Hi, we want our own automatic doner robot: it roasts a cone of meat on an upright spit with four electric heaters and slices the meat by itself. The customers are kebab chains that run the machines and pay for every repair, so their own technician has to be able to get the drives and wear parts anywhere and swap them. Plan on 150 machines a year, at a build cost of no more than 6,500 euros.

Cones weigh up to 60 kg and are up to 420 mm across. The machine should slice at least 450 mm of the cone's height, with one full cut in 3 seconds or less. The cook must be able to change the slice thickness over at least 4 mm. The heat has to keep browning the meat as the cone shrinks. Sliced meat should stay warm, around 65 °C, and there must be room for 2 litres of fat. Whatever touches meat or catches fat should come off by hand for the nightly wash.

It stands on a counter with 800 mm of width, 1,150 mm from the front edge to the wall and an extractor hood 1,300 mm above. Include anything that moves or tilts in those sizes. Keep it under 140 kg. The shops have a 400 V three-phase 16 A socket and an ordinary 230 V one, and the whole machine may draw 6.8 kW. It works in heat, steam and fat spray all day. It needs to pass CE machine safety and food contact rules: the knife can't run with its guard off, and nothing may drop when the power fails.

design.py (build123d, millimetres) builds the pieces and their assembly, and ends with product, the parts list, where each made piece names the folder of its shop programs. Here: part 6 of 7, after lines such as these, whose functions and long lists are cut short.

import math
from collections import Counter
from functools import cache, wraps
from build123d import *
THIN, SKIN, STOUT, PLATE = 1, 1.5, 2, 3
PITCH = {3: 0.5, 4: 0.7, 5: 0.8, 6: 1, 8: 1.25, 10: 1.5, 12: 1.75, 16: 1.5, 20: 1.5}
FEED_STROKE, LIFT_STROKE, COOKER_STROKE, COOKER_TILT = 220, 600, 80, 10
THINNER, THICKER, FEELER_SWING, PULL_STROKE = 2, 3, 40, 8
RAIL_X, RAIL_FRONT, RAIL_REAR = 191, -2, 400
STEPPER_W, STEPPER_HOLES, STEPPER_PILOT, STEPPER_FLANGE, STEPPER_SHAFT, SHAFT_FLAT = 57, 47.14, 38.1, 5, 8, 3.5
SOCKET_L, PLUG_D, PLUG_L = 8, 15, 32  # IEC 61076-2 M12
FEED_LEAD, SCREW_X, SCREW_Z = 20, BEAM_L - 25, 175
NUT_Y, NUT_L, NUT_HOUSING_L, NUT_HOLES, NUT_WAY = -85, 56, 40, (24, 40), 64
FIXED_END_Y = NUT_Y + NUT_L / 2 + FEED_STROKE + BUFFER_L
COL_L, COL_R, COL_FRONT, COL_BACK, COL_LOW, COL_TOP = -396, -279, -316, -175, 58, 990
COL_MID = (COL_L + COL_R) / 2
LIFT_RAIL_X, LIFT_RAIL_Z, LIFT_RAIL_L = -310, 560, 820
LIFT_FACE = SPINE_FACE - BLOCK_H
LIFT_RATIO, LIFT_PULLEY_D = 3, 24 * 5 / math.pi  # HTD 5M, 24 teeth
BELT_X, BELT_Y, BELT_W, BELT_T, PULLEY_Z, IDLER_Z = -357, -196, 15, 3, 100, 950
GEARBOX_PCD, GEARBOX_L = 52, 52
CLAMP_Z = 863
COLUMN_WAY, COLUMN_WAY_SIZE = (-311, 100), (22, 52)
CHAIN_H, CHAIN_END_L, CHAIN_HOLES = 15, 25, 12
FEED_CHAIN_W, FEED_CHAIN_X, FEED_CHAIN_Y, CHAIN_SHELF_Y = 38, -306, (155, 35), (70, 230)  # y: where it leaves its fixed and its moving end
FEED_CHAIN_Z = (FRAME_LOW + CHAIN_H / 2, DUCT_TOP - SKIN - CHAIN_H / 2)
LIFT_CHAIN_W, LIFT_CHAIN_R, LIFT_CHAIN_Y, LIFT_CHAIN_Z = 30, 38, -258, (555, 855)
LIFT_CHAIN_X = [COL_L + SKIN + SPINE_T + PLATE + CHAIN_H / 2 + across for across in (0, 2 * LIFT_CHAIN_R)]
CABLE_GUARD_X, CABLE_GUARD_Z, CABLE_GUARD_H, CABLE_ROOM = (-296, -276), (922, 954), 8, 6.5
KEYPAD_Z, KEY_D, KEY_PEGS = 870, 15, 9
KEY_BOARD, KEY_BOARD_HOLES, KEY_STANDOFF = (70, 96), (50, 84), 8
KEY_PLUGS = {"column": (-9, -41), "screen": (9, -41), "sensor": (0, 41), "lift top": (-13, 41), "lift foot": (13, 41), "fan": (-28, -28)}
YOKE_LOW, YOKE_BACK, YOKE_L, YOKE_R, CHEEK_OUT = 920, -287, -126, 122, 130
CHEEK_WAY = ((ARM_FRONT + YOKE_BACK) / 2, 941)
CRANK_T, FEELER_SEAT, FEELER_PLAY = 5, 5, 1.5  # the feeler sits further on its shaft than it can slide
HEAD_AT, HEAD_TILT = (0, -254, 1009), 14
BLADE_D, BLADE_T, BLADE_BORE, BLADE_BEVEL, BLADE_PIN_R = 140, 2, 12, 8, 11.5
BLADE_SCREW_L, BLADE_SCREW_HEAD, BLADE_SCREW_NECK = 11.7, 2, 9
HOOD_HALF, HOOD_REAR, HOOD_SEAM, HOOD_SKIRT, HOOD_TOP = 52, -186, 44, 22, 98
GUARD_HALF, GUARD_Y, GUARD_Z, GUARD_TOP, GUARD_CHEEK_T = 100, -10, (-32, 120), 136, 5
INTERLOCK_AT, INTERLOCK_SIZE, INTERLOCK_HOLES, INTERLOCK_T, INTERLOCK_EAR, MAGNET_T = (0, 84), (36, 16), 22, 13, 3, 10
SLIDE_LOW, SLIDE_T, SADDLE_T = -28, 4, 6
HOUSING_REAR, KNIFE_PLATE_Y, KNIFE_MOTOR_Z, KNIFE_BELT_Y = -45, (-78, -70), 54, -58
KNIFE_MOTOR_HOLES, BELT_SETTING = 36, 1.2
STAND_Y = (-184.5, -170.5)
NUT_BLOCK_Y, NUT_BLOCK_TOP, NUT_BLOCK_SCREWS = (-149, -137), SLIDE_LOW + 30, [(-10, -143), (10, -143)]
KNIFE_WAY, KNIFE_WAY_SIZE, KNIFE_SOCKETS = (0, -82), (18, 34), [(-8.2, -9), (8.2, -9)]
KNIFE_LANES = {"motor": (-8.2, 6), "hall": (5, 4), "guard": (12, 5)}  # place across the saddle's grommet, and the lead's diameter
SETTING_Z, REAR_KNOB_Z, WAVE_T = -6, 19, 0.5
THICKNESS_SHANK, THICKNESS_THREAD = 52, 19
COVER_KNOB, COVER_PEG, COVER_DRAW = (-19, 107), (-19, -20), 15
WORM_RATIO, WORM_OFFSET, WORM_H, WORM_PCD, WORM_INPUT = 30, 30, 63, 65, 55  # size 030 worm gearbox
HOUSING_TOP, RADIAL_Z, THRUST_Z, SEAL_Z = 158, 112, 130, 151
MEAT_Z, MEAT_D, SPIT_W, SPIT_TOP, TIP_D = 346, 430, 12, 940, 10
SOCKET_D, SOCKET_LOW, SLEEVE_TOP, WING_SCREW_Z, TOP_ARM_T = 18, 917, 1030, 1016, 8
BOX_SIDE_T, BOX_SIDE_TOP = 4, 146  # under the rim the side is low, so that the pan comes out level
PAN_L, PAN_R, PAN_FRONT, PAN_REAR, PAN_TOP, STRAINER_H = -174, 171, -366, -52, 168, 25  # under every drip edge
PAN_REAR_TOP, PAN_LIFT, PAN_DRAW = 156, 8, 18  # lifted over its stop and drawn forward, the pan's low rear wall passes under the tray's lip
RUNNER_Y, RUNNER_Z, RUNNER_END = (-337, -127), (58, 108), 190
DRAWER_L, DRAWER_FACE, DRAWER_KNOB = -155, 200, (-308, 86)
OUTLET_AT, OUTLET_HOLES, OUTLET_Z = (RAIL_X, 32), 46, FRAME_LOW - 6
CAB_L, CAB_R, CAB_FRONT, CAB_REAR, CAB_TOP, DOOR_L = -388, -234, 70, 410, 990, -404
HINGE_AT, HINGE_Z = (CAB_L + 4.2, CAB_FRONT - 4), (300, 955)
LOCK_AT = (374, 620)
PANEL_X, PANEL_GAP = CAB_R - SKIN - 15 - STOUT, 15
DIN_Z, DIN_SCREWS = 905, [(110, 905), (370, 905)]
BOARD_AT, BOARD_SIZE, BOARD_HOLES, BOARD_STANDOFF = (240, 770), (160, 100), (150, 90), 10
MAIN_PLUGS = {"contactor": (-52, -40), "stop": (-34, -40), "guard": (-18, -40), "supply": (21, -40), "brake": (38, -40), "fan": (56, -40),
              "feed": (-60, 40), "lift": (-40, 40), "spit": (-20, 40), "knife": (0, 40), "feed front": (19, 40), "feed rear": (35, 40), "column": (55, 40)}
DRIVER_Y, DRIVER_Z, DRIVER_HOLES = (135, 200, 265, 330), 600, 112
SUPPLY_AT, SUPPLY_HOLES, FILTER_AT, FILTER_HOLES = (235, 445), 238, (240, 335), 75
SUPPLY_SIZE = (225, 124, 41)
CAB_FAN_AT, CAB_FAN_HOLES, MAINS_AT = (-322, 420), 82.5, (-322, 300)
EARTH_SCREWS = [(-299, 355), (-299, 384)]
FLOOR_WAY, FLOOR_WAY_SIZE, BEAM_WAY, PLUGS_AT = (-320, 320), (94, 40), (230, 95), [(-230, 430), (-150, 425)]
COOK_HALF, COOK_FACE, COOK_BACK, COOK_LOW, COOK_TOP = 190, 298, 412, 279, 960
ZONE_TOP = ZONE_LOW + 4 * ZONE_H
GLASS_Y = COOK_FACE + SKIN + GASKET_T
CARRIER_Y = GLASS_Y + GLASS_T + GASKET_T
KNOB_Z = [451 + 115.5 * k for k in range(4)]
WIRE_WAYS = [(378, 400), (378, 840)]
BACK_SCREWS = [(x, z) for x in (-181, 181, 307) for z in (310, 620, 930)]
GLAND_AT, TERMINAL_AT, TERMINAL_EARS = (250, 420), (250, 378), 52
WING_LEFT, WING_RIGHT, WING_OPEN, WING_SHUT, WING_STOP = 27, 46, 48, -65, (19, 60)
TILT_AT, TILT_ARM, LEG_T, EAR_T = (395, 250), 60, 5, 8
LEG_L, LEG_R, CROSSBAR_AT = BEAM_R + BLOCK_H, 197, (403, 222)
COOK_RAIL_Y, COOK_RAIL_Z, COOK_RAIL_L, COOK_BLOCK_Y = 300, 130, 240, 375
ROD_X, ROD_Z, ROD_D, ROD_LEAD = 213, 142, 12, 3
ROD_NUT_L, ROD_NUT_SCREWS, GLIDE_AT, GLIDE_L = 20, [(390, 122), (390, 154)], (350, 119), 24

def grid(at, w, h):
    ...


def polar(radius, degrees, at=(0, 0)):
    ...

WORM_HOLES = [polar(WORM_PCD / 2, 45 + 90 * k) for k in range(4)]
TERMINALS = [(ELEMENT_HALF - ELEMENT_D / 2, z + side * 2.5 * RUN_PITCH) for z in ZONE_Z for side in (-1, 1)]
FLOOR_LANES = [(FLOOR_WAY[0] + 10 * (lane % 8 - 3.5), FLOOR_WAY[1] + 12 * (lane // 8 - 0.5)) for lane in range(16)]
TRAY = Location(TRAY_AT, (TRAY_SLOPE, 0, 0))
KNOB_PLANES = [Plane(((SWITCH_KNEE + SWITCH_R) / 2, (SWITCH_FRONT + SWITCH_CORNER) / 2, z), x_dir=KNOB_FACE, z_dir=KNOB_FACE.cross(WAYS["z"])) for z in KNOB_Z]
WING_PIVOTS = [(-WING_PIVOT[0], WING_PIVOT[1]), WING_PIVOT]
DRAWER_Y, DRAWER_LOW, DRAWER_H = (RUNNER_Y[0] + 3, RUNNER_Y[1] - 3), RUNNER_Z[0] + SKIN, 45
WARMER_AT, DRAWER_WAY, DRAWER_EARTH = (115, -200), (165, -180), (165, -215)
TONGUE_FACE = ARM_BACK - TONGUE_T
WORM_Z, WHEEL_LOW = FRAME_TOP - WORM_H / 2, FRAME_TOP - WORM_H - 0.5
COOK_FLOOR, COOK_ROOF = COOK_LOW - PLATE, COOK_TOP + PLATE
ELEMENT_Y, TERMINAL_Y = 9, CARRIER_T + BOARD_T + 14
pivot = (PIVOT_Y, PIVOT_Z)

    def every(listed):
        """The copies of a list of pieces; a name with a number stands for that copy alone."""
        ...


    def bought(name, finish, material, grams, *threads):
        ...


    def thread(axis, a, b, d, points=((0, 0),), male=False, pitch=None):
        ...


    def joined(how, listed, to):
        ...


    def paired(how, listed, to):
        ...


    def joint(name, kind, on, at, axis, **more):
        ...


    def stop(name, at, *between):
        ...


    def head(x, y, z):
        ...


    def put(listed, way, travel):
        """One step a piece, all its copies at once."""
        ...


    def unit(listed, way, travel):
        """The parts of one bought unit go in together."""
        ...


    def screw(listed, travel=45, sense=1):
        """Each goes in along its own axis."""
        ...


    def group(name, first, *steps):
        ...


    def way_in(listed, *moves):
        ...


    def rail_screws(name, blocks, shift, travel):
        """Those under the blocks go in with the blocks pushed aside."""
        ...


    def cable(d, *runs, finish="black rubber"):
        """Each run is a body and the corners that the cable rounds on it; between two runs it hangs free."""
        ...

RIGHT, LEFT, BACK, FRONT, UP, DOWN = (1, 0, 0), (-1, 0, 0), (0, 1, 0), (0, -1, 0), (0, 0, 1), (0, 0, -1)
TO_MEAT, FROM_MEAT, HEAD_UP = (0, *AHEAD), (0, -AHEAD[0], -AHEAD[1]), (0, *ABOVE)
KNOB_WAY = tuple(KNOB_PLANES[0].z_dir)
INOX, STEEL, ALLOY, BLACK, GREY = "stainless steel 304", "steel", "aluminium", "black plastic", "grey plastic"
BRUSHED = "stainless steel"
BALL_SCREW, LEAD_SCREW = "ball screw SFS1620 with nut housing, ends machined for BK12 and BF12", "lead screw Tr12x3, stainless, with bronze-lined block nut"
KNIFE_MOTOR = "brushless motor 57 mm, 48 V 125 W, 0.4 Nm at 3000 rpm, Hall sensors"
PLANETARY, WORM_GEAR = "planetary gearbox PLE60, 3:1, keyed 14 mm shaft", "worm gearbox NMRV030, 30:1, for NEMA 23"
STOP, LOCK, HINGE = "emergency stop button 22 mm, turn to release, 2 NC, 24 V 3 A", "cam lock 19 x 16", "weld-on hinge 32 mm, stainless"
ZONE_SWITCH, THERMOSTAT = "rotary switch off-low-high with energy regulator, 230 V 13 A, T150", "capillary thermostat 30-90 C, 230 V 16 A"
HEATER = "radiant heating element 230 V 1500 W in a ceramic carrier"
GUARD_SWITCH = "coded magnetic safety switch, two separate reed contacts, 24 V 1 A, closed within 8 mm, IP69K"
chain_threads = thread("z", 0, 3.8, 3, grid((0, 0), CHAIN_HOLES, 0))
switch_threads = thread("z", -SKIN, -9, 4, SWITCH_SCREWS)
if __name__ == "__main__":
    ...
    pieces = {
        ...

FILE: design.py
        "Spindle seal": bought("shaft seal 16 x 28 x 7, food grade", "black rubber", "rubber FKM", 5),
        "Spindle pulley": bought("timing pulley HTD 3M, 30 teeth, 10 mm bore", ALLOY, ALLOY, 22, thread("x", 5, 9.8, 4, [(0, 8.5)])),
        "Motor pulley": bought("timing pulley HTD 3M, 30 teeth, 8 mm bore", ALLOY, ALLOY, 22, thread("x", 4, 9.8, 4, [(0, 8.5)])),
        "Knife belt": bought("timing belt HTD 198-3M-9", "black rubber", "rubber", 5),
        "Knife motor": bought(KNIFE_MOTOR, "black paint", STEEL, 700, thread("z", 0, -9, 4, grid((0, 0), KNIFE_MOTOR_HOLES, KNIFE_MOTOR_HOLES)),
                              thread("y", 28.5, 28.5 + SOCKET_L, 12, KNIFE_SOCKETS, male=True, pitch=1)),
        "Knife rotor": bought(KNIFE_MOTOR, STEEL, STEEL, 250),
        "Guard switch": bought(GUARD_SWITCH, "red plastic", "PBT-GF30", 14),
        "Guard magnet": bought("coded magnet for the safety switch, sealed, M3 inserts", "red plastic", "PBT-GF30", 14, thread("z", 0, 7, 3, grid((0, 0), INTERLOCK_HOLES, 0))),
        "Worm gearbox": bought(WORM_GEAR, "#5d7ea6 paint", ALLOY, 800, thread("z", WORM_H / 2, WORM_H / 2 - 11, 6, WORM_HOLES),
                               thread("x", -WORM_INPUT, 9 - WORM_INPUT, 5, grid((WORM_OFFSET, 0), STEPPER_HOLES, STEPPER_HOLES))),
        "Worm": bought(WORM_GEAR, STEEL, STEEL, 120),
        "Worm wheel": bought(WORM_GEAR, "bronze", "phosphor bronze", 280),
        "Spit bearing": {"bought": "BEARING 6203"},
        "Spit race": {"bought": "BEARING 6203"},
        "Thrust seat": bought("thrust ball bearing 51103", STEEL, STEEL, 15),
        "Thrust washer": bought("thrust ball bearing 51103", STEEL, STEEL, 10),
        "Spit seal": bought("shaft seal 25 x 35 x 7, food grade", "black rubber", "rubber FKM", 6),
        "Spit key": bought("parallel key DIN 6885 A 5 x 5 x 30", STEEL, STEEL, 6),
        "Spit washer": bought("large washer ISO 7093 M6", BRUSHED, INOX, 3),
        "Wing screw": bought("wing screw M6, stainless", BRUSHED, INOX, 30, thread("z", 0, 9, 6, male=True)),
        "Hinge pin": bought(HINGE, BRUSHED, INOX, 10),
        "Hinge eye": bought(HINGE, BRUSHED, INOX, 6),
        "Lock body": bought(LOCK, "chrome", "zinc", 30, thread("z", 0, -17, 19, male=True, pitch=1)),
        "Lock barrel": bought(LOCK, "chrome", "zinc", 10, thread("z", -19.5, -11, 4)),
        "Lock nut": bought("lock nut M19x1", "zinc steel", STEEL, 5, thread("z", -THIN, -THIN - 4, 19, pitch=1)),
        "Lock cam": bought("straight cam 30 mm", "zinc steel", STEEL, 9),
        "Panel spacer": bought("hexagon spacer M5 x 15", "brass", "brass", 8, thread("z", 0, PANEL_GAP, 5)),
        "Din rail": bought("DIN rail TS 35 x 7.5", "zinc steel", STEEL, 100),
        "Breaker": bought("circuit breaker, two poles, 230 V C6 A, with rail clip", "white plastic", "PA6", 220),
        "Contactor": bought("contactor 230 V 9 A, coil 24 V, with rail clip", GREY, "PA6", 360),
        "Control supply": bought("power supply 230 V to 24 V 2.5 A, 60 W, with rail clip", GREY, "PC", 190),
        "Terminal strip": bought("terminal blocks 2.5 mm2, ten poles, with rail clip", GREY, "PA6", 90),
        "Drive supply": bought("power supply 230 V to 48 V 12.5 A, 600 W", ALLOY, ALLOY, 950),
        "Mains filter": bought("mains filter 230 V 6 A", STEEL, STEEL, 160),
        "Stepper driver": bought("closed-loop stepper driver 48 V 6 A", "black paint", ALLOY, 280),
        "Knife driver": bought("brushless motor driver 48 V 8 A with status lamp", "black paint", ALLOY, 280),
        "Earth bar": bought("earth terminal bar, six ways", "brass", "brass", 45, thread("z", 0, 9, 5, grid((0, 0), 0, EARTH_SCREWS[1][1] - EARTH_SCREWS[0][1]))),
        "Mains gland": bought("cable gland M16x1.5", GREY, "PA6", 8, thread("z", 0, -8, 16, male=True)),
        "Mains gland nut": bought("lock nut M16x1.5", GREY, "PA6", 1, thread("z", 0, 5, 16)),
        "Heater gland": bought("cable gland M20x1.5", "nickel", "brass", 35, thread("z", 0, -8, 20, male=True)),
        "Heater gland nut": bought("lock nut M20x1.5", "nickel", "brass", 6, thread("z", 0, 5, 20)),
        "Breather": bought("breather plug M16x1.5", "nickel", "brass", 25, thread("z", 0, -8, 16, male=True)),
        "Breather nut": bought("lock nut M16x1.5", "nickel", "brass", 4, thread("z", 0, 5, 16)),
        "Heater terminal": bought("ceramic terminal block, four poles, 450 V 24 A", "white plastic", "ceramic", 50),
        "Mains plug": bought("mains plug CEE 7/7, 230 V 16 A", BLACK, "PVC", 45),
        "Heater plug": bought("mains plug IEC 60309, 400 V 16 A, 3P+N+E", "red plastic", "PA6", 160),
        "Cooker rod": bought(LEAD_SCREW, BRUSHED, INOX, 330),
        "Rod nut": bought(LEAD_SCREW, BRUSHED, INOX, 150, thread("x", LEG_R + LEG_T, LEG_R + LEG_T + 9, 5, ROD_NUT_SCREWS)),
        "Rod bush": bought("plain bearing 12 x 14 x 4", "bronze", "phosphor bronze", 1.5),
        "Socket bush": bought("plain bearing 10 x 14 x 20, lead-free", "bronze", "phosphor bronze", 13),
        "Cheek grommet": bought("snap-in grommet 24 mm", "black rubber", "rubber", 2),
        "Saddle grommet": bought("slit push-in grommet 34 x 18 for three leads", "black rubber", "rubber", 3),
        "Beam grommet": bought("snap-in grommet 20 mm", "black rubber", "rubber", 2),
        "Pod grommet": bought("snap-in grommet 30 mm", "black rubber", "rubber", 2),
        "Spine grommet": bought("oval snap-in grommet 52 x 22", "black rubber", "rubber", 3),
        "Feed chain end": bought("energy chain 15 x 38, radius 70, 400 long, openable, with shelves: end link with strain relief", BLACK, "PA6-GF30", 50, chain_threads),
        "Lift chain end": bought("energy chain 15 x 30, radius 38, 440 long, openable: end link with strain relief", BLACK, "PA6-GF30", 42, chain_threads),
        "Motor plug": bought("power plug M12, T-coded, four poles, moulded on its lead, 63 V 12 A, IP67", BLACK, "PA6", 12, thread("z", 0, SOCKET_L, 12, pitch=1)),
        "Signal plug": bought("signal plug M12, A-coded, eight poles, moulded on its screened lead, 30 V 2 A, IP67", GREY, "PA6", 11, thread("z", 0, SOCKET_L, 12, pitch=1)),
        "Key seal": bought("sealing ring for a 15 mm key cap", "grey rubber", "silicone", 0.2),
        "Lamp lens": bought("press-in light pipe 3 mm, sealed", "#8a1c1c plastic", "PC", 0.1),
        "Spring hook": bought("grooved pin with neck DIN 1469 3 x 16", BRUSHED, INOX, 0.8),
        "Entry plate": bought("snap-in cable entry plate, sixteen grommets, slit for leads with plugs", "black rubber", "rubber", 30),
        "Thickness washer": bought("wave spring 12 x 6.4, strip 0.15, free height 1.2, 30 N at 0.5", BRUSHED, "stainless spring steel 301", 0.1),
        "Blade pin": bought("grooved pin ISO 8740 3 x 6", BRUSHED, INOX, 0.3),
        "Cover peg": bought("grooved pin ISO 8740 4 x 8", BRUSHED, INOX, 0.8),
        "Wing nut": bought("all-metal lock nut ISO 7042 M6, stainless A2", BRUSHED, INOX, 2.6, thread("z", 0, 8, 6)),
        "Wing stop": bought("grooved pin ISO 8740 4 x 20", BRUSHED, INOX, 2),
        "Rod collar": bought("shaft collar 12 mm, stainless", BRUSHED, INOX, 15, thread("x", ROD_D / 2, 10, 4, [(0, 5)])),
        "Rod knob": bought("hexagon grip 44 mm with brass bush, 12 mm bore", BLACK, "PA6-GF30", 45, thread("x", ROD_D / 2, 11, 4, [(0, 10)])),
        "Heater glass": bought("glass-ceramic pane 223 x 605 x 4", "clear", "glass", 1400),
        "Glass gasket": bought("gasket of glass-fibre felt, 2 mm", "#2a2a2a plastic", "glass-fibre felt", 12),
        "Glass bed": bought("edge frame of glass-fibre felt", "#2a2a2a plastic", "glass-fibre felt", 15),
        "Heater carrier": bought(HEATER, "#1e1c1c paint", "ceramic", 700),
        "Heater element": bought(HEATER, "#e01818 paint", "nickel-chrome", 120),
        "Heater insulation": bought("calcium silicate board 20 mm", "white paint", "mineral board", 800),
        "Zone switch": bought(ZONE_SWITCH, "white plastic", "ceramic", 70, switch_threads),
        "Zone shaft": bought(ZONE_SWITCH, STEEL, STEEL, 8),
        "Zone knob": bought("control knob 56 mm for a 6 mm D shaft", BLACK, "PA6-GF30", 22),
    }
    pieces["Pull barrel"]["threads"] = thread("z", -2, -8, 16, male=True)
    pieces["Right cheek"]["threads"] = thread("x", CHEEK_OUT, YOKE_R, 16, [pivot])
    pieces["Thumb screw"]["threads"] = thread("z", 0, -6, 5, male=True)
    pieces["Guard cheek"]["threads"] = thread("x", -GUARD_CHEEK_T / 2, GUARD_CHEEK_T / 2, 5, [COVER_KNOB])
    pieces["Knob stand"]["threads"] = thread("y", *STAND_Y, 5, [(0, REAR_KNOB_Z)])
    pieces["Thickness screw"]["threads"] = thread("z", THICKNESS_THREAD - THICKNESS_SHANK, -THICKNESS_SHANK, 6, male=True)
    pieces["Thickness nut"]["threads"] = thread("y", *NUT_BLOCK_Y, 6, [(0, SETTING_Z)])
    pieces["Blade screw"]["threads"] = thread("z", -BLADE_T - 1.5, BLADE_SCREW_HEAD - BLADE_SCREW_L, 6, male=True)
    pieces["Spindle"]["threads"] = thread("z", -BLADE_T - 0.5, -12, 6)

    bodies = {
        "base": every("Feed beam"),
        "feed": every("Feed block, Ball nut, Feed carriage, Feed block screw, Ball nut screw, Feed flag, Feed flag screw, Spine, Spine tube, Column floor, Cap frame, Shield, Buffer shelf, Duct, Column bolt, Column vent, Vent nut, Slot strip, "
                      "Strip screw, Spine grommet, Idler guard, Loop bracket, Pod grommet, Shell foot nut, Key seal, Lamp lens, "
                      "Feed chain end-2, Duct chain screw, Lift chain end-1, Lift chain screw-1, Lift chain screw-2, Motor plug-2, Motor plug-3, Signal plug-2, "
                      "Lift buffer, Top buffer, Lift rail, Lift rail screw, Lift gearbox, Lift gearbox screw, Lift motor, Lift motor screw, Idler sleeve, Idler bolt, Idler nut, Lift belt, "
                      "Lift switch, Lift switch screw, Column shell, Shell side screw, Shell foot screw, Slot lip, Lip screw, Column cap, Cap screw, Cap bolt, Column fan, Column filter, "
                      "Column fan screw, Pod, Pod side, Pod bracket, Pod screw, Touchscreen, Screen front, Screen display, Screen clip, Screen screw, Keypad film, Key board, Key standoff, Key board screw, "
                      "Power key, Slice key, Carve key, Cook key, Turn key, Stop plate, Stop body, Stop head, Stop nut"),
        "feed screw": every("Ball screw, Fixed race, Screw nut, Feed coupling, Feed rotor"),
        "lift": every("Lift block, Belt clamp, Lift carriage, Lift block screw, Belt clamp screw, Tongue, Tongue screw, Arm plate, Arm front, Arm back, Left cheek, Cheek grommet, Right cheek, Yoke, Yoke back, Yoke floor, "
                      "Deflector, Deflector screw, Saddle, Saddle grommet, Saddle nose, Angle sensor, Sensor screw-1, Sensor screw-2, Feeler stop, Spring post, Spring post nut, Feeler spring, Pull barrel, Pull spring, "
                      "Guide bush, Guide screw, Thickness nut, Thickness nut screw, Switch flag, Flag screw, Arm bracket, "
                      "Lift chain end-2, Lift chain screw-3, Lift chain screw-4, Cable guard, Cable guard screw"),
        "lift pulley": every("Lift output, Lift pulley, Lift pulley screw"),
        "lift rotor": every("Lift rotor, Lift sun"),
        "idler": every("Idler"),
        "feeler": every("Feeler, Left ear, Right ear, Sensor shaft, Feeler crank, Crank screw, Spring hook"),
        "pull pin": every("Pull pin, Pull knob"),
        "thickness": every("Knife slide, Slide screw, Knob stand, Spindle housing, Spindle bearing, Bearing spacer, Spindle seal, Knife belt, Knife motor plate, Knife motor, Motor plug-5, Knife motor screw, Guard, Guard screw, "
                           "Guard cheek, Blade cover, Cover peg, Thickness washer, Lower hood, Hood side, Hood nut, Hood back screw, Hood side screw, Upper hood, Hood peg, Thumb screw, "
                           "Back nut-10, Runner tab-3, Runner tab-4, Guard switch, Guard magnet, Sensor screw-3, Sensor screw-4, Sensor screw-5, Sensor screw-6, Signal plug-4"),
        "thickness knob": every("Thickness screw, Thickness clip"),
        "blade": every("Spindle, Spindle race, Race spacer, Blade pin, Blade, Blade screw, Spindle pulley, Spindle pulley screw"),
        "knife rotor": every("Knife rotor, Motor pulley, Motor pulley screw"),
        "spit": every("Spit shaft, Worm wheel, Spit race, Thrust washer, Spit key, Spit washer, Spit end screw, Hub, Hub screw, Hub cap, Hub cap screw, Drive ball, Centre ball, "
                      "Cup foot, Cup tube, Spit flange, Spit bar"),
        "worm": every("Worm, Spit rotor"),
        "meat plate": every("Meat plate"),
        "socket": every("Socket pin, Socket bush"),
        "cooker": every("Cooker block, Left leg, Right leg, Crossbar, Leg screw, Leg glide, Glide screw, Rod nut, Rod nut screw"),
        "cooker rod": every("Cooker rod, Rod collar, Collar screw, Rod knob, Rod knob screw"),
        "tilt": every("Cooker shell, Cooker floor, Cooker roof, Tilt ear, Tilt pivot, Tilt clamp, Switch housing, Switch floor, Switch roof, Wire way, Glass handle, Glass gasket, Glass bed, Heater glass, "
                      "Heater carrier, Heater element, Heater insulation, Heater pan, Heater stud, Heater nut, Zone switch, Zone switch screw, Roof screw, Roof nut, Breather, Heater gland, "
                      "Heater gland nut, Breather nut, Heater terminal, Terminal screw, Terminal nut, Cooker back, Back screw, Wing washer, Wing bolt, Wing nut, Wing stop, "
                      "Glass sill, Sill bar, Sill nut, Sill screw, Vent hood-3, Vent hood-4, Vent hood-5") + every("Back nut")[:len(BACK_SCREWS)],
        "left wing": every("Left wing"),
        "right wing": every("Right wing"),
        **{f"zone {k}": every(f"Zone shaft-{k}, Zone knob-{k}") for k in (1, 2, 3, 4)},
        "drawer": every("Drawer, Drawer front, Drawer handle, Handle screw, Warmer, Hot plate, Hot plate nut, Hot plate screw, Drawer grommet, Drawer earth screw, Drawer earth nut, Thermostat, Thermostat screw"),
        "thermostat": every("Thermostat shaft, Thermostat knob"),
        "door": every("Door, Hinge eye, Lock body, Lock nut, Door earth screw, Door earth nut"),
        "lock": every("Lock barrel, Lock cam, Lock screw"),
    }

    joins = [
        *joined("weld", "Feed motor plate, Front cross member, Rear cross member, Deck, Foot boss-4, Feed end plate, Chain shelf", "Feed beam"),
        *joined("weld", "Front cross member, Rear cross member, Rail plug-1, Rear rod bracket, Outlet pad, Rail stop, Box side", "Side rail"),
        *joined("weld", "Front cross member, Tray bearer, Tray box back", "Deck"),
        *joined("weld", "Tray bearer, Foot boss-2, Foot boss-3, Plinth post, Rail plug-2", "Rear cross member"),
        *joined("weld", "Foot boss-1", "Front cross member"),
        *joined("weld", "Feed end plate, Tray box back, Runner, Pan stop", "Tray box"), *joined("weld", "Tray box, Tray box back, Runner", "Box side"), *joined("weld", "Pan end", "Meat pan"),
        *joined("weld", "Right rim, Left rim, Rim tab", "Front rim"), *joined("weld", "Rim lip", "Left rim"), *joined("weld", "Runner tab-2", "Right rim"), *joined("snap", "Rim tab", "Catch leaf"),
        *joined("weld", "Drawer stop, Pan stop", "Runner"), *joined("weld", "Runner tab-1", "Runner-1"),
        *joined("rests", "Meat pan", "Runner"), *joined("rests", "Strainer", "Meat pan"), *joined("rests", "Pan lid", "Strainer"), *joined("rests", "Rear tray", "Tray bearer"),
        *joined("weld", "Tray collar, Tray cleat", "Rear tray"), *joined("weld", "Drawer front", "Drawer"), *joined("glue", "Warmer", "Hot plate"),

        *joined("press", "Thermostat knob", "Thermostat shaft"), *paired("press", "Zone knob", "Zone shaft"),
        *joined("glue", "Feed buffer-1", "Free support"), *joined("glue", "Feed buffer-2", "Fixed support"),
        *joined("clamp", "Feed coupling", "Ball screw, Feed rotor"),
        *joined("weld", "Column floor, Cap frame, Shield, Buffer shelf, Idler guard, Loop bracket, Duct, Spine tube", "Spine"), *joined("weld", "Spine tube", "Buffer shelf"),
        *joined("weld", "Pod side", "Pod"), *joined("weld", "Pod bracket", "Column shell"),
        *joined("glue", "Keypad film", "Column shell"), *joined("press", "Key seal, Lamp lens", "Column shell"),
        *joined("solder", "Power key, Slice key, Carve key, Cook key, Turn key", "Key board"),
        *joined("weld", "Tongue, Arm front, Arm back, Left cheek", "Arm plate"), *joined("weld", "Arm bracket", "Tongue"),
        *joined("weld", "Left cheek, Right cheek, Yoke back, Yoke floor, Saddle", "Yoke"), *joined("weld", "Yoke floor", "Yoke back"),
        *joined("weld", "Saddle nose, Yoke back", "Saddle"), *joined("press", "Saddle grommet", "Saddle"),
        *joined("weld", "Left ear, Right ear", "Feeler"), *joined("weld", "Feeler stop", "Left cheek"), *joined("press", "Spring hook", "Feeler crank"),
        *joined("press", "Spindle bearing, Spindle seal", "Spindle housing"), *joined("press", "Spindle race, Blade pin", "Spindle"),
        *joined("weld", "Hood side", "Lower hood"), *joined("weld", "Guard cheek, Runner tab-3, Runner tab-4", "Guard"), *paired("press", "Cover peg", "Guard cheek"),
        *joined("press", "Spit bearing, Spit seal", "Spit housing"), *joined("press", "Spit race", "Spit shaft"),
        *joined("weld", "Cup tube, Spit bar", "Cup foot"), *joined("weld", "Cup tube, Spit bar", "Spit flange"), *joined("rests", "Cup foot", "Drive ball"),
        *joined("weld", "Socket sleeve", "Top arm"),
        *joined("weld", "Plinth, Cabinet roof, Hinge pin, Vent hood-1, Vent hood-2", "Cabinet"), *joined("weld", "Roof doubler", "Cabinet roof"), *joined("weld", "Hinge eye", "Door"),
        *joined("snap", "Breaker, Contactor, Control supply, Terminal strip", "Din rail"),
        *joined("weld", "Left leg, Right leg", "Crossbar"), *paired("press", "Rod bush", "Front rod bracket, Rear rod bracket"), *joined("press", "Socket bush", "Socket pin"),
        *joined("weld", "Cooker floor, Cooker roof, Wire way", "Cooker shell"), *joined("weld", "Tilt ear", "Cooker floor"),
        *joined("weld", "Glass handle, Sill bar", "Glass sill"), *joined("weld", "Vent hood-3, Vent hood-4, Vent hood-5", "Cooker back"),
        *joined("weld", "Switch floor, Switch roof, Wire way", "Switch housing"), *joined("press", "Wing stop", "Cooker roof"),
        # Self-clinching: the sheet flows into their grooves, which holds more than a press fit
        *joined("press", "Key standoff", "Column shell"), *joined("press", "Shell foot nut", "Column floor"), *joined("press", "Hatch nut", "Plinth"), *joined("press", "Board standoff, Device nut", "Panel"),
        *joined("press", "Hood nut-1, Hood nut-2, Back nut-10", "Hood side"), *joined("press", "Hood nut-3, Hood nut-4", "Lower hood"), *joined("press", "Heater stud, Sill nut", "Cooker shell"),
        *joined("press", "Hot plate nut", "Drawer"),
        *[[copy, "Cooker shell-1" if x < COOK_HALF else "Switch housing-1", "press"] for copy, (x, _) in zip(every("Back nut"), BACK_SCREWS)],
    ]

    joints = [
        joint("feed", "slide", "base", (SCREW_X, NUT_Y, SCREW_Z), BACK, range=[0, FEED_STROKE]),
        joint("feed screw", "hinge", "base", (SCREW_X, FIXED_END_Y, SCREW_Z), BACK),
        # The lower switch stops the head above the meat plate; the controller lets it on to the foot only while the front feed switch sees the column drawn back.
        joint("lift", "slide", "feed", (LIFT_RAIL_X, LIFT_FACE, CLAMP_Z), UP, range=[-LIFT_STROKE, 0]),
        joint("lift pulley", "hinge", "feed", (BELT_X, BELT_Y, PULLEY_Z), FRONT),
        joint("lift rotor", "hinge", "feed", (BELT_X, COL_BACK + GEARBOX_L, PULLEY_Z), FRONT),
        joint("idler", "hinge", "feed", (BELT_X, BELT_Y, IDLER_Z), FRONT),
        joint("thickness", "slide", "lift", head(0, NUT_BLOCK_Y[0], SLIDE_LOW), TO_MEAT, range=[-THINNER, THICKER]),
        joint("thickness knob", "hinge", "thickness", head(0, HOOD_REAR, SETTING_Z), TO_MEAT, holds_by=["Thickness washer-1", "Thickness screw-1"]),
        joint("blade", "hinge", "thickness", HEAD_AT, TO_MEAT),
        joint("knife rotor", "hinge", "thickness", head(0, KNIFE_PLATE_Y[0], KNIFE_MOTOR_Z), TO_MEAT),
        joint("feeler", "hinge", "lift", (0, *pivot), RIGHT, range=[-FEELER_SWING, 0]),
        joint("pull pin", "slide", "lift", (CHEEK_OUT, *pivot), RIGHT, range=[0, PULL_STROKE]),
        joint("spit", "hinge", "base", (0, 0, THRUST_Z), UP),
        joint("worm", "hinge", "base", (-WORM_INPUT, WORM_OFFSET, WORM_Z), RIGHT),
        joint("meat plate", "slide", "spit", (0, 0, MEAT_Z), FRONT, range=[0, 240], loose=True),
        joint("socket", "slide", "base", (0, 0, SLEEVE_TOP), UP, range=[0, 60], comes_out=True, holds_by=["Wing screw-1", "Socket pin-1"]),
        # The stroke is what the 430 plate leaves; for its last 20 the left wing is opened.
        joint("cooker", "slide", "base", (LEG_L, COOK_BLOCK_Y, COOK_RAIL_Z), BACK, range=[-COOKER_STROKE, 0]),
        joint("cooker rod", "hinge", "base", (ROD_X, RAIL_FRONT, ROD_Z), BACK),
        joint("tilt", "hinge", "cooker", (0, *TILT_AT), LEFT, range=[0, COOKER_TILT], holds_by=["Tilt clamp-2", "Right leg-1"]),
        joint("left wing", "hinge", "tilt", (*WING_PIVOTS[0], COOK_ROOF), DOWN, range=[WING_SHUT - WING_LEFT, WING_OPEN - WING_LEFT], holds_by=["Wing washer-1", "Left wing-1"]),
        joint("right wing", "hinge", "tilt", (*WING_PIVOTS[1], COOK_ROOF), UP, range=[WING_SHUT - WING_RIGHT, WING_OPEN - WING_RIGHT], holds_by=["Wing washer-2", "Right wing-1"]),
        *[joint(f"zone {k + 1}", "hinge", "tilt", plane.origin, KNOB_WAY, range=[-270, 0], holds_by=[f"Zone switch-{k + 1}", f"Zone shaft-{k + 1}"]) for k, plane in enumerate(KNOB_PLANES)],
        joint("drawer", "slide", "base", (DRAWER_FACE, sum(RUNNER_Y) / 2, DRAWER_LOW), RIGHT, range=[0, 200], comes_out=True),
        joint("thermostat", "hinge", "drawer", (DRAWER_FACE, *DRAWER_KNOB), RIGHT, range=[-270, 0], holds_by=["Thermostat-1", "Thermostat shaft-1"]),
        joint("door", "hinge", "base", (*HINGE_AT, HINGE_Z[0]), UP, range=[0, 170], after={"lock": 90}, lifts_off=True),
        joint("lock", "hinge", "door", (DOOR_L, *LOCK_AT), LEFT, range=[0, 90], holds_by=["Lock body-1", "Lock barrel-1"]),
    ]

    stops = [
        stop("feed", 0, "Ball nut-1", "Feed buffer-1"), stop("feed", FEED_STROKE, "Ball nut-1", "Feed buffer-2"),
        stop("lift", 0, "Tongue-1", "Top buffer-1"), stop("lift", -LIFT_STROKE, "Tongue-1", "Lift buffer-1"),
        stop("thickness", -THINNER, "Knife slide-1", "Guide bush-1"), stop("thickness", THICKER, "Knife slide-1", "Guide bush-1"),
        stop("feeler", 0, "Feeler crank-1", "Feeler stop-1"), stop("feeler", -FEELER_SWING, "Feeler crank-1", "Feeler stop-1"),
        stop("pull pin", 0, "Pull knob-1", "Pull barrel-1"), stop("pull pin", PULL_STROKE, "Pull pin-1", "Pull barrel-1"),
        stop("socket", 0, "Socket pin-1", "Socket sleeve-1"), stop("drawer", 0, "Drawer-1", "Drawer stop-1"), stop("door", 0, "Door-1", "Cabinet-1"),
        stop("cooker", 0, "Rod nut-1", "Rear rod bracket-1"), stop("cooker", -COOKER_STROKE, "Leg glide-1", "Rail stop-1"),
        stop("tilt", 0, "Tilt clamp-2", "Right leg-1"), stop("tilt", COOKER_TILT, "Tilt clamp-2", "Right leg-1"),
        *[stop("left wing", end - WING_LEFT, "Left wing-1", "Wing stop-1") for end in (WING_SHUT, WING_OPEN)],
        *[stop("right wing", end - WING_RIGHT, "Right wing-1", "Wing stop-2") for end in (WING_SHUT, WING_OPEN)],
    ]

    couples = [
        {"follows": "feed screw", "drive": "feed", "ratio": -360 / FEED_LEAD, "between": ["Ball screw-1", "Ball nut-1"], "unit": True},
        {"follows": "lift pulley", "drive": "lift", "ratio": 360 / (math.pi * LIFT_PULLEY_D), "between": ["Lift pulley-1", "Belt clamp-1"], "belt": "Lift belt-1"},
        {"follows": "idler", "drive": "lift pulley", "between": ["Idler-1", "Lift pulley-1"], "belt": "Lift belt-1"},
        {"follows": "lift rotor", "drive": "lift pulley", "ratio": LIFT_RATIO, "between": ["Lift sun-1", "Lift output-1"], "unit": True},
        {"follows": "knife rotor", "drive": "blade", "between": ["Motor pulley-1", "Spindle pulley-1"], "belt": "Knife belt-1"},
        {"follows": "worm", "drive": "spit", "ratio": WORM_RATIO, "between": ["Worm-1", "Worm wheel-1"], "unit": True},
        {"follows": "thickness", "drive": "thickness knob", "ratio": PITCH[6] / 360, "between": ["Thickness nut-1", "Thickness screw-1"]},
        {"follows": "cooker rod", "drive": "cooker", "ratio": -360 / ROD_LEAD, "between": ["Cooker rod-1", "Rod nut-1"], "unit": True},
    ]

    order = [
        {"put": every("Feed beam")},
        *put("Feed motor plate", LEFT, 60), *put("Rear cross member", DOWN, 60), *put("Front cross member, Side rail", RIGHT, 80), *put("Rail plug-1, Feed end plate", FRONT, 30), *put("Rail plug-2", LEFT, 30),
        *put("Rear rod bracket", BACK, 30), *put("Deck, Tray bearer, Plinth post, Rail stop", UP, 200), *put("Foot boss, Outlet pad, Chain shelf", DOWN, 60),
        *group("tray box", "Tray box", put("Tray box back", BACK, 30), put("Runner, Drawer stop", RIGHT, 420), put("Box side", UP, 100), put("Runner tab-1", RIGHT, 40), put("Pan stop", UP, 100)),
        *put("@tray box", FRONT, 500), *put("Foot nut, Foot", DOWN, 60), *unit("Tray catch, Catch leaf", FRONT, 100), *screw("Catch screw"), *screw("End plate screw, End plate nut", 15),
        *put("Beam grommet", RIGHT, 20),

        *group("spit bearings", "Spit housing", put("Thrust seat", UP, 40), unit("Spit bearing, Spit race", DOWN, 30), put("Thrust washer", UP, 40), put("Spit shaft", UP, 130),
               put("Spit seal", UP, 40), put("Spit key", RIGHT, 50)),
        *group("spit drive", "Worm gearbox, Worm, Worm wheel", unit("Spit motor, Spit rotor", LEFT, 40), screw("Spit motor screw", 110), screw("Motor plug-4, Signal plug-3", 20)),
        *put("@spit drive", DOWN, 80), *put("Spit spacer, @spit bearings", UP, 150), *screw("Spit housing screw", 80), *put("Spit washer", DOWN, 20), *screw("Spit end screw", 20),
        *put("Hub", UP, 40), *screw("Hub screw"), *put("Warmer outlet", DOWN, 30), *screw("Outlet screw"),

        *put("Feed switch", LEFT, 30), *screw("Feed switch screw"),
        *unit("Feed rail-1, Feed block-1, Feed block-2", LEFT, 60), *unit("Feed rail-2, Feed block-3, Feed block-4", LEFT, 60), *rail_screws("Feed rail screw", "Feed block", (0, 80, 0), 45),
        *group("feed screw", "Ball screw, Ball nut", put("Feed buffer-1, Free support", FRONT, 60), put("Feed buffer-2", BACK, 130), unit("Fixed support, Fixed race", BACK, 130),
               put("Screw nut, Feed coupling", BACK, 130)),
        *put("@feed screw", LEFT, 80), *screw("Support screw"), *unit("Feed motor, Feed rotor", BACK, 170), *screw("Feed motor screw", 160), *screw("Motor plug-1, Signal plug-1", 100),
        *put("Feed chain end-1", UP, 30), *screw("Shelf chain screw", 20), *group("feed carriage", "Feed carriage", put("Feed flag", DOWN, 30), screw("Feed flag screw", 20)),
        *put("@feed carriage", LEFT, 60), *screw("Feed block screw, Ball nut screw"), *put("Feed cover", UP, 80), *screw("Feed cover screw"),

        *group("lift drive", "Lift gearbox, Lift sun, Lift output", unit("Lift motor, Lift rotor", BACK, 40), screw("Lift motor screw", 150), screw("Motor plug-2, Motor plug-3, Signal plug-2", 20)),
        *group("lift carriage", "Lift carriage", put("Switch flag", LEFT, 30), screw("Flag screw")),
        *group("column", "Spine", put("Column floor", DOWN, 40), put("Cap frame", UP, 20), put("Buffer shelf", FRONT, 80), put("Shield", RIGHT, 60), put("Duct", BACK, 60),
               put("Spine tube, Idler guard, Loop bracket, Slot strip", FRONT, 150), screw("Strip screw", 150), put("Spine grommet", FRONT, 150), put("Lift chain end-1", FRONT, 60),
               screw("Lift chain screw-1, Lift chain screw-2", 20), put("Feed chain end-2", BACK, 60), screw("Duct chain screw", 20),
               screw("Shell foot nut", 20), put("Lift buffer", UP, 20), screw("Column vent, Vent nut", 30),
               unit("Lift rail, Lift block", FRONT, 160), rail_screws("Lift rail screw", "Lift block", (0, 0, -260), 150),
               put("@lift drive", BACK, 300), way_in("Lift gearbox screw", (0, -45, 0), (0, -120, 40)), put("Lift switch", FRONT, 150), screw("Lift switch screw", 150),
               put("Lift pulley", FRONT, 150), screw("Lift pulley screw", 12), unit("Idler, Idler sleeve", FRONT, 150), screw("Idler bolt, Idler nut", 150),
               [{"put": every("Lift belt"), "in_place": "wound"}],
               put("Belt clamp, @lift carriage", FRONT, 120), screw("Lift block screw, Belt clamp screw", 120)),
        *put("@column", LEFT, 200), *screw("Column bolt", 130),

        *group("feeler", "Feeler", put("Left ear", LEFT, 20), put("Right ear", RIGHT, 20)),
        *group("crank", "Feeler crank", put("Spring hook", LEFT, 20)),
        *group("pull pin", "Pull barrel", put("Pull spring, Pull pin", LEFT, 70), screw("Pull knob", 30)),
        *group("spindle", "Spindle housing", unit("Spindle bearing-1, Spindle race-1", TO_MEAT, 50), put("Bearing spacer, Race spacer", TO_MEAT, 40), unit("Spindle bearing-2, Spindle race-2", TO_MEAT, 30),
               put("Spindle seal, Spindle, Blade pin", TO_MEAT, 90), put("Spindle pulley", FROM_MEAT, 40), screw("Spindle pulley screw", 60)),
        *group("knife slide", "Knife slide", put("@spindle, Knife motor plate, Knob stand", HEAD_UP, 120), screw("Slide screw")),
        *group("hood", "Lower hood", put("Hood side", RIGHT, 20), screw("Hood nut, Back nut-10", 20)),
        *group("guard", "Guard", put("Guard cheek, Runner tab-3, Runner tab-4, Guard switch", FROM_MEAT, 30), screw("Cover peg, Sensor screw-3, Sensor screw-4", 20)),
        *group("cover", "Blade cover", put("Guard magnet", FROM_MEAT, 40), screw("Sensor screw-5, Sensor screw-6", 20)),
        *group("arm", "Tongue", put("Arm bracket, Arm plate", FRONT, 130), put("Arm back", BACK, 30), put("Arm front", FRONT, 120), put("Left cheek, Feeler stop, Yoke", RIGHT, 40),
               put("Yoke back", DOWN, 60), put("Yoke floor", RIGHT, 40), put("Saddle", HEAD_UP, 40), put("Saddle nose", FROM_MEAT, 80), put("Cheek grommet", RIGHT, 270), put("Right cheek", RIGHT, 40), put("Saddle grommet", HEAD_UP, 20),
               put("Lift chain end-2", FRONT, 60), screw("Lift chain screw-3, Lift chain screw-4", 20), put("Cable guard", LEFT, 30), screw("Cable guard screw", 120),
               screw("Spring post nut, Spring post"), unit("Angle sensor, Sensor shaft", RIGHT, 50),
               screw("Sensor screw-1, Sensor screw-2"), put("@crank", RIGHT, 30), screw("Crank screw", 20), put("Deflector", DOWN, 30), screw("Deflector screw"), put("Thickness nut", HEAD_UP, 40), screw("Thickness nut screw"),
               put("@knife slide", HEAD_UP, 80), screw("Guide bush, Guide screw", 120), [{"put": every("Knife motor, Knife rotor"), "path": [[30 * v for v in FROM_MEAT], [90 * v for v in HEAD_UP]]}],
               screw("Knife motor screw", 80), *[way_in(plug, [-9 * v for v in HEAD_UP], (x, 0, 0), [120 * v for v in HEAD_UP]) for plug, x in (("Motor plug-5", -29), ("Signal plug-4", 29))],
               put("Motor pulley", TO_MEAT, 80), screw("Motor pulley screw", 60),
               [{"put": every("Knife belt"), "in_place": "wound"}],
               put("@guard", HEAD_UP, 60), screw("Guard screw"), put("@hood", HEAD_UP, 130), screw("Hood back screw-1, Hood back screw-2, Hood side screw, Thickness washer, Thickness screw", 70)),
        *put("@arm", FRONT, 200), *screw("Tongue screw", 110), *put("Top buffer", FRONT, 100),
        *put("Thickness clip", HEAD_UP, 120), *put("Upper hood", HEAD_UP, 90), *screw("Hood peg, Hood back screw-3"),
        *way_in("@feeler", (FEELER_SEAT + 1, 0, 0), (0, 60, 0)), *put("@pull pin", RIGHT, 40), {"put": every("Feeler spring"), "in_place": "threaded"},
        *put("Blade", TO_MEAT, 30), *screw("Blade screw", 30), *way_in("@cover", (0, *polar(14, 90 + HEAD_TILT - COVER_DRAW)), [60 * v for v in TO_MEAT]), *screw("Thumb screw", 20),

        *group("keys", "Key board", put("Power key, Slice key, Carve key, Cook key, Turn key", FRONT, 20)),
        *group("pod", "Pod", put("Pod side-1", LEFT, 20), put("Pod side-2", RIGHT, 20), unit("Touchscreen, Screen front, Screen display", FRONT, 60),
               way_in("Screen clip-1", (3.5, 0, 0), (0, 70, 0)), way_in("Screen clip-2", (-3.5, 0, 0), (0, 70, 0)), screw("Screen screw", 70)),
        *group("shell", "Column shell", put("Pod bracket, Key standoff, Keypad film, Lamp lens", FRONT, 30), put("Pod grommet, Key seal, @keys", BACK, 150), screw("Key board screw", 150), put("Slot lip", BACK, 40),
               screw("Lip screw"), put("Stop plate", FRONT, 20), unit("Stop body, Stop head", FRONT, 60), put("Stop nut, Column fan", BACK, 140), put("Column filter", LEFT, 20),
               screw("Column fan screw"), put("@pod", FRONT, 60), screw("Pod screw")),
        *put("@shell", FRONT, 200), *screw("Shell side screw, Shell foot screw"), *put("Column cap", UP, 40), *screw("Cap screw, Cap bolt"),

        *group("panel", "Panel", put("Board standoff, Device nut", RIGHT, 20), put("Din rail, Stepper driver, Knife driver, Drive supply, Mains filter, Main board", LEFT, 30),
               screw("Device screw, Board screw", 100), put("Breaker, Contactor, Control supply, Terminal strip", LEFT, 30)),
        *group("door", "Door", put("Hinge eye", FRONT, 20), unit("Lock body, Lock barrel", LEFT, 40), put("Lock nut, Lock cam", RIGHT, 30), screw("Lock screw"),
               screw("Door earth screw, Door earth nut", 12)),
        *group("roof", "Cabinet roof", put("Roof doubler", DOWN, 20)),
        *group("cabinet", "Plinth", put("Cabinet, @roof", UP, 60), put("Hinge pin", FRONT, 20), put("Vent hood-1, Vent hood-2, Earth bar", BACK, 30), screw("Hatch nut", 20), put("Entry plate", UP, 20),
               screw("Earth bar screw, Earth screw, Earth nut, Mains gland, Mains gland nut", 30), put("Cabinet fan", FRONT, 40), put("Cabinet filter", BACK, 20),
               screw("Cabinet fan screw"), put("Panel spacer", LEFT, 170), screw("Spacer screw")),
        *put("@cabinet", UP, 220), *screw("Plinth screw, Post screw, Plinth tie screw", 20), *put("Plinth hatch", LEFT, 20), *screw("Hatch screw"), *put("@panel", LEFT, 170), *screw("Panel screw", 160),
        *way_in("@door", (0, 0, 14), (0, -14, 0), (-60, 0, 0)),

        *group("hot plate", "Hot plate", put("Warmer", DOWN, 20)),
        *group("drawer", "Drawer", put("Drawer front", RIGHT, 20), *[way_in(", ".join(every("Hot plate nut")[k::2]), (0, 0, -5), (0, dy, 0), (0, 0, 30)) for k, dy in enumerate((20, -20))],
               put("Drawer grommet", UP, 60), [{"put": every("Thermostat, Thermostat shaft"), "path": [[-20, 0, 0], [0, 0, -5], [0, 50, 0], [0, 0, 70]]}],
               screw("Drawer earth screw, Thermostat screw, Thermostat knob", 30), screw("Drawer earth nut", 60), put("Drawer handle", RIGHT, 20), way_in("Handle screw", (-15, 0, 0), (0, -30, 0), (0, 0, 40)),
               put("@hot plate", UP, 30), screw("Hot plate screw", 20)),
        *put("@drawer", RIGHT, 400), *group("rear tray", "Rear tray", put("Tray collar", UP, 20), put("Tray cleat", DOWN, 20)),
        *put("Drive ball, Centre ball", UP, 20), *put("Hub cap", UP, 40), *screw("Hub cap screw"),
        {**way_in("@rear tray", (18, 0, 0), (0, 0, 100))[0], "turn": {"at": list((TRAY * Pos(-220, 0, 20)).position), "axis": list(-Plane(TRAY).y_dir), "angle": 12}},

        *unit("Cooker rail, Cooker block", BACK, 260), *rail_screws("Cooker rail screw", "Cooker block", (0, -100, 0), 45),
        *group("rod", "Cooker rod, Rod nut", put("Rod collar", FRONT, 60), screw("Collar screw")),
        *put("Rod bush-2", BACK, 20), *way_in("@rod", (0, -10, 0), (60, 0, 0)), *group("rod bracket", "Front rod bracket", put("Rod bush-1", FRONT, 20)),
        *way_in("@rod bracket", (0, -36, 0), (80, 0, 0)), *screw("Bracket screw", 20), *put("Rod knob", FRONT, 40), *screw("Rod knob screw"),
        *group("legs", "Crossbar", put("Left leg", LEFT, 20), put("Right leg", RIGHT, 20), put("Leg glide", LEFT, 30), screw("Glide screw")),
        *put("@legs", UP, 200), *screw("Leg screw, Rod nut screw"),
        *group("heaters", "Heater pan", put("Heater insulation", FRONT, 80), *[unit(f"Heater carrier-{k}, Heater element-{k}", FRONT, 100) for k in (1, 2, 3, 4)],
               put("Glass gasket, Glass bed", FRONT, 30)),
        *group("sill", "Glass sill", put("Glass handle", FRONT, 30), put("Sill bar", BACK, 20)),
        *group("switch housing", "Switch housing", screw(", ".join(every("Back nut")[6:9]), 10), put("Switch floor", DOWN, 20), put("Switch roof", UP, 20)),
        *group("back", "Cooker back", put("Vent hood-3, Vent hood-4, Vent hood-5", BACK, 20), put("Heater terminal", FRONT, 20), screw("Heater gland, Heater gland nut, Terminal screw, Terminal nut", 20)),
        *group("cooker", "Cooker shell", screw(", ".join(every("Back nut")[:6]), 10),
               screw("Sill nut", 10), put("Cooker floor, Tilt ear", DOWN, 30), put("Cooker roof", UP, 30), put("Wire way, @switch housing", RIGHT, 30),
               put("Heater stud", FRONT, 30), screw("Roof screw, Roof nut, Breather, Breather nut", 20),
               *[unit(f"Zone switch-{k}, Zone shaft-{k}", [-v for v in KNOB_WAY], 40) for k in (1, 2, 3, 4)], screw("Zone switch screw, Zone knob", 30),
               put("@heaters", BACK, 130), screw("Heater nut", 130), put("@back", BACK, 20), screw("Back screw"),
               [{**way_in("Heater glass", (0, -0.25, -12), (0, -60, 0))[0], "turn": {"at": [0, GLASS_Y, ZONE_TOP - 5], "axis": list(LEFT), "angle": 1.2}}],
               put("@sill", FRONT, 30), screw("Sill screw", 20)),
        *put("@cooker", UP, 80), *screw("Tilt pivot, Tilt clamp", 20),
        *put("Wing nut, Left wing, Right wing", FRONT, 60), *screw("Wing washer, Wing bolt, Wing stop", 20),

        *group("spit", "Cup foot", put("Spit bar", UP, 20), put("Cup tube, Spit flange", UP, 750)),
        *put("@spit", UP, 40),
        *group("top arm", "Top arm", put("Socket sleeve", UP, 30)),
        *put("@top arm", UP, 30), *screw("Top arm bolt"), *group("socket", "Socket pin", put("Socket bush", DOWN, 30)), *put("@socket", UP, 130), *screw("Wing screw", 20),
        *put("Meat plate", FRONT, 240), *put("Mains plug, Heater plug", BACK, 80),

        # Pan, rim and lid go in last, as the cook takes them out: the pan stays level, and the rear tray stays where it is.
        *group("pan", "Meat pan", put("Pan end-1", LEFT, 30), put("Pan end-2", RIGHT, 30),
               [{**way_in("Strainer", (25, 0, 6), (0, 0, 120))[0], "turn": {"at": [PAN_L + 3, PAN_REAR, RUNNER_Z[1] + THIN + STRAINER_H], "axis": list(FRONT), "angle": 13}}]),
        *way_in("@pan", (0, 0, PAN_LIFT), (0, -PAN_DRAW, 0), (0, 0, BOX_SIDE_TOP + 1 - RUNNER_Z[1] - PAN_LIFT), (450, 0, 0)),
        *group("rim", "Front rim", put("Right rim, Left rim, Rim lip", UP, 100), put("Rim tab, Runner tab-2", DOWN, 20)),
        *way_in("@rim", (0, 0, 15), (BOX_SIDE_T + 0.5, 0, 0), (0, -350, 0)), *way_in("Pan lid", (0, 0, 20), (10, 0, 0), (0, 0, 100)),
    ]

    def panel(depth, y, z):
        return PANEL_X - depth, y, z

    def main_plug(name, out):
        """From a socket on the main board, straight out to a depth."""
        y, z = BOARD_AT[0] + MAIN_PLUGS[name][0], BOARD_AT[1] - MAIN_PLUGS[name][1]
        return panel(BOARD_STANDOFF - STOUT + 1.6, y, z), panel(out, y, z)

    def key_plug(name, back):
        x, z = COL_MID + KEY_PLUGS[name][0], KEYPAD_Z + KEY_PLUGS[name][1]
        return (x, COL_FRONT + KEY_STANDOFF + 1.6, z), (x, back, z)

    def down(start, lane, level):
        """From a corner in the cabinet through its floor, to a level under it."""
        x, y = FLOOR_LANES[lane]
        return (start[0], start[1], 500), (x, y, 320), (x, y, level)

    def to_plug(plug, out):
        """Straight into a motor's plug."""
        return [tuple((plug * Pos(0, 0, PLUG_L + reach)).position) for reach in (out, 0)]

    def feed_chain(dx, inward=0):
        (fixed, moving), low, top, x = FEED_CHAIN_Y, FEED_CHAIN_Z[0] + inward, FEED_CHAIN_Z[1] - inward, FEED_CHAIN_X + dx
        return [["base", [x, fixed, low], list(FRONT)], ["feed", [x, moving - (top - low) / 2, (low + top) / 2], list(UP)], ["feed", [x, moving, top], list(BACK)]]

    def lift_chain(dy):
        (fixed, moving), (left, right), y = LIFT_CHAIN_Z, LIFT_CHAIN_X, LIFT_CHAIN_Y + dy
        return [["feed", [left, y, fixed], list(DOWN)], ["lift", [right, y, moving], list(UP)]]

    def chained(d, *lengths, finish="black rubber"):
        """A lead whose lengths are runs of corners, or ways through a chain."""
        return {"d": d, "finish": finish, "through": [mark for length in lengths for mark in (length if isinstance(length, list) else cable(d, length)["through"])]}

    def to_column(start, lane):
        """Down from the cabinet and through the feed chain; the thin leads lie on shelves."""
        dx, inward = CHAIN_LANES[lane]
        x, low = FEED_CHAIN_X + dx, FEED_CHAIN_Z[0] + inward
        return ("base", *start, *down(start[-1], list(CHAIN_LANES).index(lane), low), (x, 250, low), (x, FEED_CHAIN_Y[0] + 10, low)), feed_chain(dx, inward)

    def from_chain(lane, reach):
        dx, inward = CHAIN_LANES[lane]
        x, y, z = FEED_CHAIN_X + dx, FEED_CHAIN_Y[1] + CHAIN_END_L, FEED_CHAIN_Z[1] - inward
        return (x, y - 10, z), (x, y + reach, z)

    def spine_way(lane, x, z):
        """Back from the chain's moving end, forward over the lift motor and through the spine."""
        *_, (_, y, _) = corners = from_chain(lane, 21)
        return *corners, (x, y, 190), (x, -50, 190), (COLUMN_WAY[0], -105, z), (COLUMN_WAY[0], -200, z)

    def to_head(lane, start, x, spine_z, riser, dy, slot_z, cheek, *end):
        """Through both chains, the column's slot, the arm and the saddle. riser: where it climbs the column, and how high."""
        (fixed, moving), y, (across, d), (up_x, up_z) = LIFT_CHAIN_X, LIFT_CHAIN_Y + dy, KNIFE_LANES[lane], riser
        slot_y, way_y, way_z = TONGUE_FACE - CABLE_ROOM / 2, CHEEK_WAY[0] + cheek[0], CHEEK_WAY[1] + cheek[1]
        return chained(d, *to_column(start, lane),
                       ("feed", *spine_way(lane, x, spine_z), (COLUMN_WAY[0], -250, spine_z), (up_x, -305, 260), (up_x, -305, up_z), (fixed, y, up_z), (fixed, y, LIFT_CHAIN_Z[0] + 10)),
                       lift_chain(dy),
                       ("lift", (moving, y, LIFT_CHAIN_Z[1] + 10), (moving, y, 895), (-318, slot_y, slot_z), (-255, slot_y, slot_z), (-165, way_y, way_z), (-110, way_y, way_z),
                        (across - 50, way_y, 930), head(across, KNIFE_WAY[1], -62), head(across, KNIFE_WAY[1], SLIDE_LOW - SADDLE_T)),
                       ("thickness", *end), finish="black rubber" if lane == "motor" else GREY)

    def driver_out(k):
        return panel(76, DRIVER_Y[k], DRIVER_Z - 10), panel(112, DRIVER_Y[k], DRIVER_Z - 10)

    def feedback_in(k):
        return panel(76, DRIVER_Y[k], DRIVER_Z + 12), panel(124, DRIVER_Y[k], DRIVER_Z + 12)

    def zone_back(k, side):
        return [KNOB_PLANES[k].from_local_coords((0, 10 * side, -depth)) for depth in (42, 62)]

    def zone_supply(k, pole, side, finish):
        """A phase or the neutral, from its pole of the terminal block to a zone switch."""
        x, y, z = 275 + 5 * k, 386 + 3 * side, TERMINAL_AT[1] + 4 * k - 6
        back = [KNOB_PLANES[k].from_local_coords((10 * side, 0, -depth)) for depth in (62, 42)]
        return cable(4, ("tilt", (pole, COOK_BACK - 18, z), (pole, 375, z), (x, y, 440), (x, y, KNOB_Z[k] + 40), *back), finish=finish)

    def zone_lead(k, side):
        (y, z), (x, end) = WIRE_WAYS[k // 2], TERMINALS[2 * k + (side > 0)]
        y, z = y + 4 * side, z + 8 * (k % 2) - 4
        return cable(3, ("tilt", *zone_back(k, side), (228, y, z), (150, y, z), (x + 30, y + 14, end), (x, y + 14, end), (x, CARRIER_Y + TERMINAL_Y, end)), finish="white ceramic")

    CHAIN_LANES = {"lift": (-12, 0), "brake": (-6, -1.5), "encoder": (-6, 3.5), "stop": (-1, -1), "hall": (-1, 3.8), "column": (5, -2.3), "guard": (5, 3.2), "motor": (11.5, 0)}
    SUPPLY_TOP, (interlock_x, interlock_z), interlock_y = SUPPLY_AT[1] + SUPPLY_SIZE[1] / 2, INTERLOCK_AT, GUARD_Y - INTERLOCK_T / 2
    COIL_AT, COIL_R, EARTH = (190, 60), 78, "#7fae2a plastic"
    coil = [["base", [*polar(COIL_R, -90 * k, COIL_AT), 3 + 0.55 * (12 - k) * 3], [*polar(1, -90 * k - 90), 0]] for k in range(1, 13)]
    warmer_lead = cable(6, ("base", (*OUTLET_AT, OUTLET_Z - 28), (*OUTLET_AT, OUTLET_Z - 30)),
                        ("drawer", (DRAWER_WAY[0], -110, 3), (*DRAWER_WAY, 3), (*DRAWER_WAY, 86), (185, -250, 86), (185, DRAWER_KNOB[0] + 17, 86)))
    warmer_lead["through"][2:2] = coil
    earth_bar = (EARTH_SCREWS[0][0], CAB_FRONT + SKIN + 9)
    heater_entry, poles = (GLAND_AT[0], COOK_BACK - 7, GLAND_AT[1]), [TERMINAL_AT[0] + 10 * (k - 1.5) for k in range(4)]

    # 230 V 4 A at most, Mains plug: terminal strip, breaker, filter; from the filter the control supply, the warmer's outlet (0.7 A), and through the contactor the drive supply.
    # 48 V 12.5 A, Drive supply: three stepper drivers for feed (2 A a phase), lift and spit (4 A), 3 A together, and the knife driver (3 A, 8 A peak).
    # Each motor has two leads from its driver: the windings on a Motor plug (four poles, the knife three), and on a Signal plug the encoder (5 V, six poles) or the Hall sensors (five).
    # The brake has a Motor plug of its own, on a lead from the main board. When the feed lags its encoder, the driver reports a fault and the main board draws the column back.
    # A driver's fault contact also opens when its 48 V fails, and the main board then lets the lift brake close. The knife driver brakes its motor when its run signal drops.
    # 24 V 2.5 A, Control supply: the main board, and from it the contactor's coil, the lift brake (0.3 A), the cabinet fan, both feed switches and the column cable.
    # On each board, leads with unlike pins have unlike plugs, by series or pin count.
    # The stop button and the guard switch have two contacts each, and each its own four-core lead from the main board:
    # one contact lies in the supply of the contactor's coil and the brake, the other in their return (0.45 A together);
    # with the button pressed or the blade cover off the drives are cut and the brake holds the arm, until the power key is pressed again.
    # The column cable (24 V, RS-485) feeds the key board, and from it the touchscreen, both lift switches, the column fan and the feeler's angle sensor (5 V).
    # 400 V 3N~ 13 A, Heater plug: 5 x 2.5 cord to the terminal block, then a phase and the neutral to each zone switch, and two ceramic-beaded leads to its 230 V 1.5 kW element.
    # Two zones share one phase; the building's 16 A breaker protects them. Cabinet, door, drawer and cooker are earthed on studs of their own, the drawer through its coiled lead.
    cables = [
        cable(9, ("base", (PLUGS_AT[0][0] - 42, PLUGS_AT[0][1], 18), (MAINS_AT[0], PLUGS_AT[0][1], 18), (MAINS_AT[0], 470, 90), (MAINS_AT[0], 470, MAINS_AT[1]),
                  (MAINS_AT[0], 368, MAINS_AT[1]), (MAINS_AT[0], 368, 700), panel(18, 342, 830), panel(18, 342, DIN_Z - 30))),
        cable(6, ("base", panel(18, 310, DIN_Z + 30), panel(18, 310, 972), panel(25, 135, 972), panel(25, 135, DIN_Z + 42))),
        cable(6, ("base", panel(25, 135, DIN_Z - 42), panel(25, 135, 830), panel(25, 103, 780), panel(20, 103, FILTER_AT[1]), panel(20, FILTER_AT[0] - 31, FILTER_AT[1]))),
        cable(6, ("base", panel(20, FILTER_AT[0] + 31, FILTER_AT[1]), panel(20, 366, FILTER_AT[1]), panel(20, 366, 600), panel(45, 366, 835), panel(45, 200, 835), panel(45, 200, DIN_Z - 39))),
        cable(5, ("base", panel(20, 205, DIN_Z - 39), panel(20, 205, 836), panel(20, 243, 836), panel(20, 243, DIN_Z - 45))),
        cable(6, ("base", panel(55, 175, DIN_Z - 39), panel(55, 167, 800), panel(55, 167, 570), panel(15, 167, 540), panel(15, 167, SUPPLY_TOP))),
        cable(4, ("base", panel(20, 268, DIN_Z - 45), panel(20, 268, 845), panel(36, 260, 830), *main_plug("supply", 36)[::-1])),
        *[cable(5, ("base", panel(18, y, SUPPLY_TOP), panel(18, y, 528), panel(98, y, 528), panel(98, y, DRIVER_Z - 34), panel(76, y, DRIVER_Z - 34)), finish="red plastic") for y in DRIVER_Y],
        *[cable(4, ("base", *main_plug(name, 70), panel(96, y, 670), panel(96, y, DRIVER_Z + 24), panel(76, y, DRIVER_Z + 24)), finish=GREY) for name, y in zip(("feed", "lift", "spit", "knife"), DRIVER_Y)],
        cable(4, ("base", *main_plug("contactor", 32), panel(32, 188, DIN_Z - 39)), finish=GREY),
        cable(3, ("base", *main_plug("fan", 50), panel(70, 378, 700), panel(70, 378, 520), (CAB_FAN_AT[0], 396, 490), (CAB_FAN_AT[0], 396, CAB_FAN_AT[1] + 46))),
        cable(4, ("base", panel(18, 328, DIN_Z - 30), panel(18, 328, 850), panel(108, 328, 850), panel(108, 110, 800), panel(46, 110, 370), (*earth_bar, 370)), finish=EARTH),
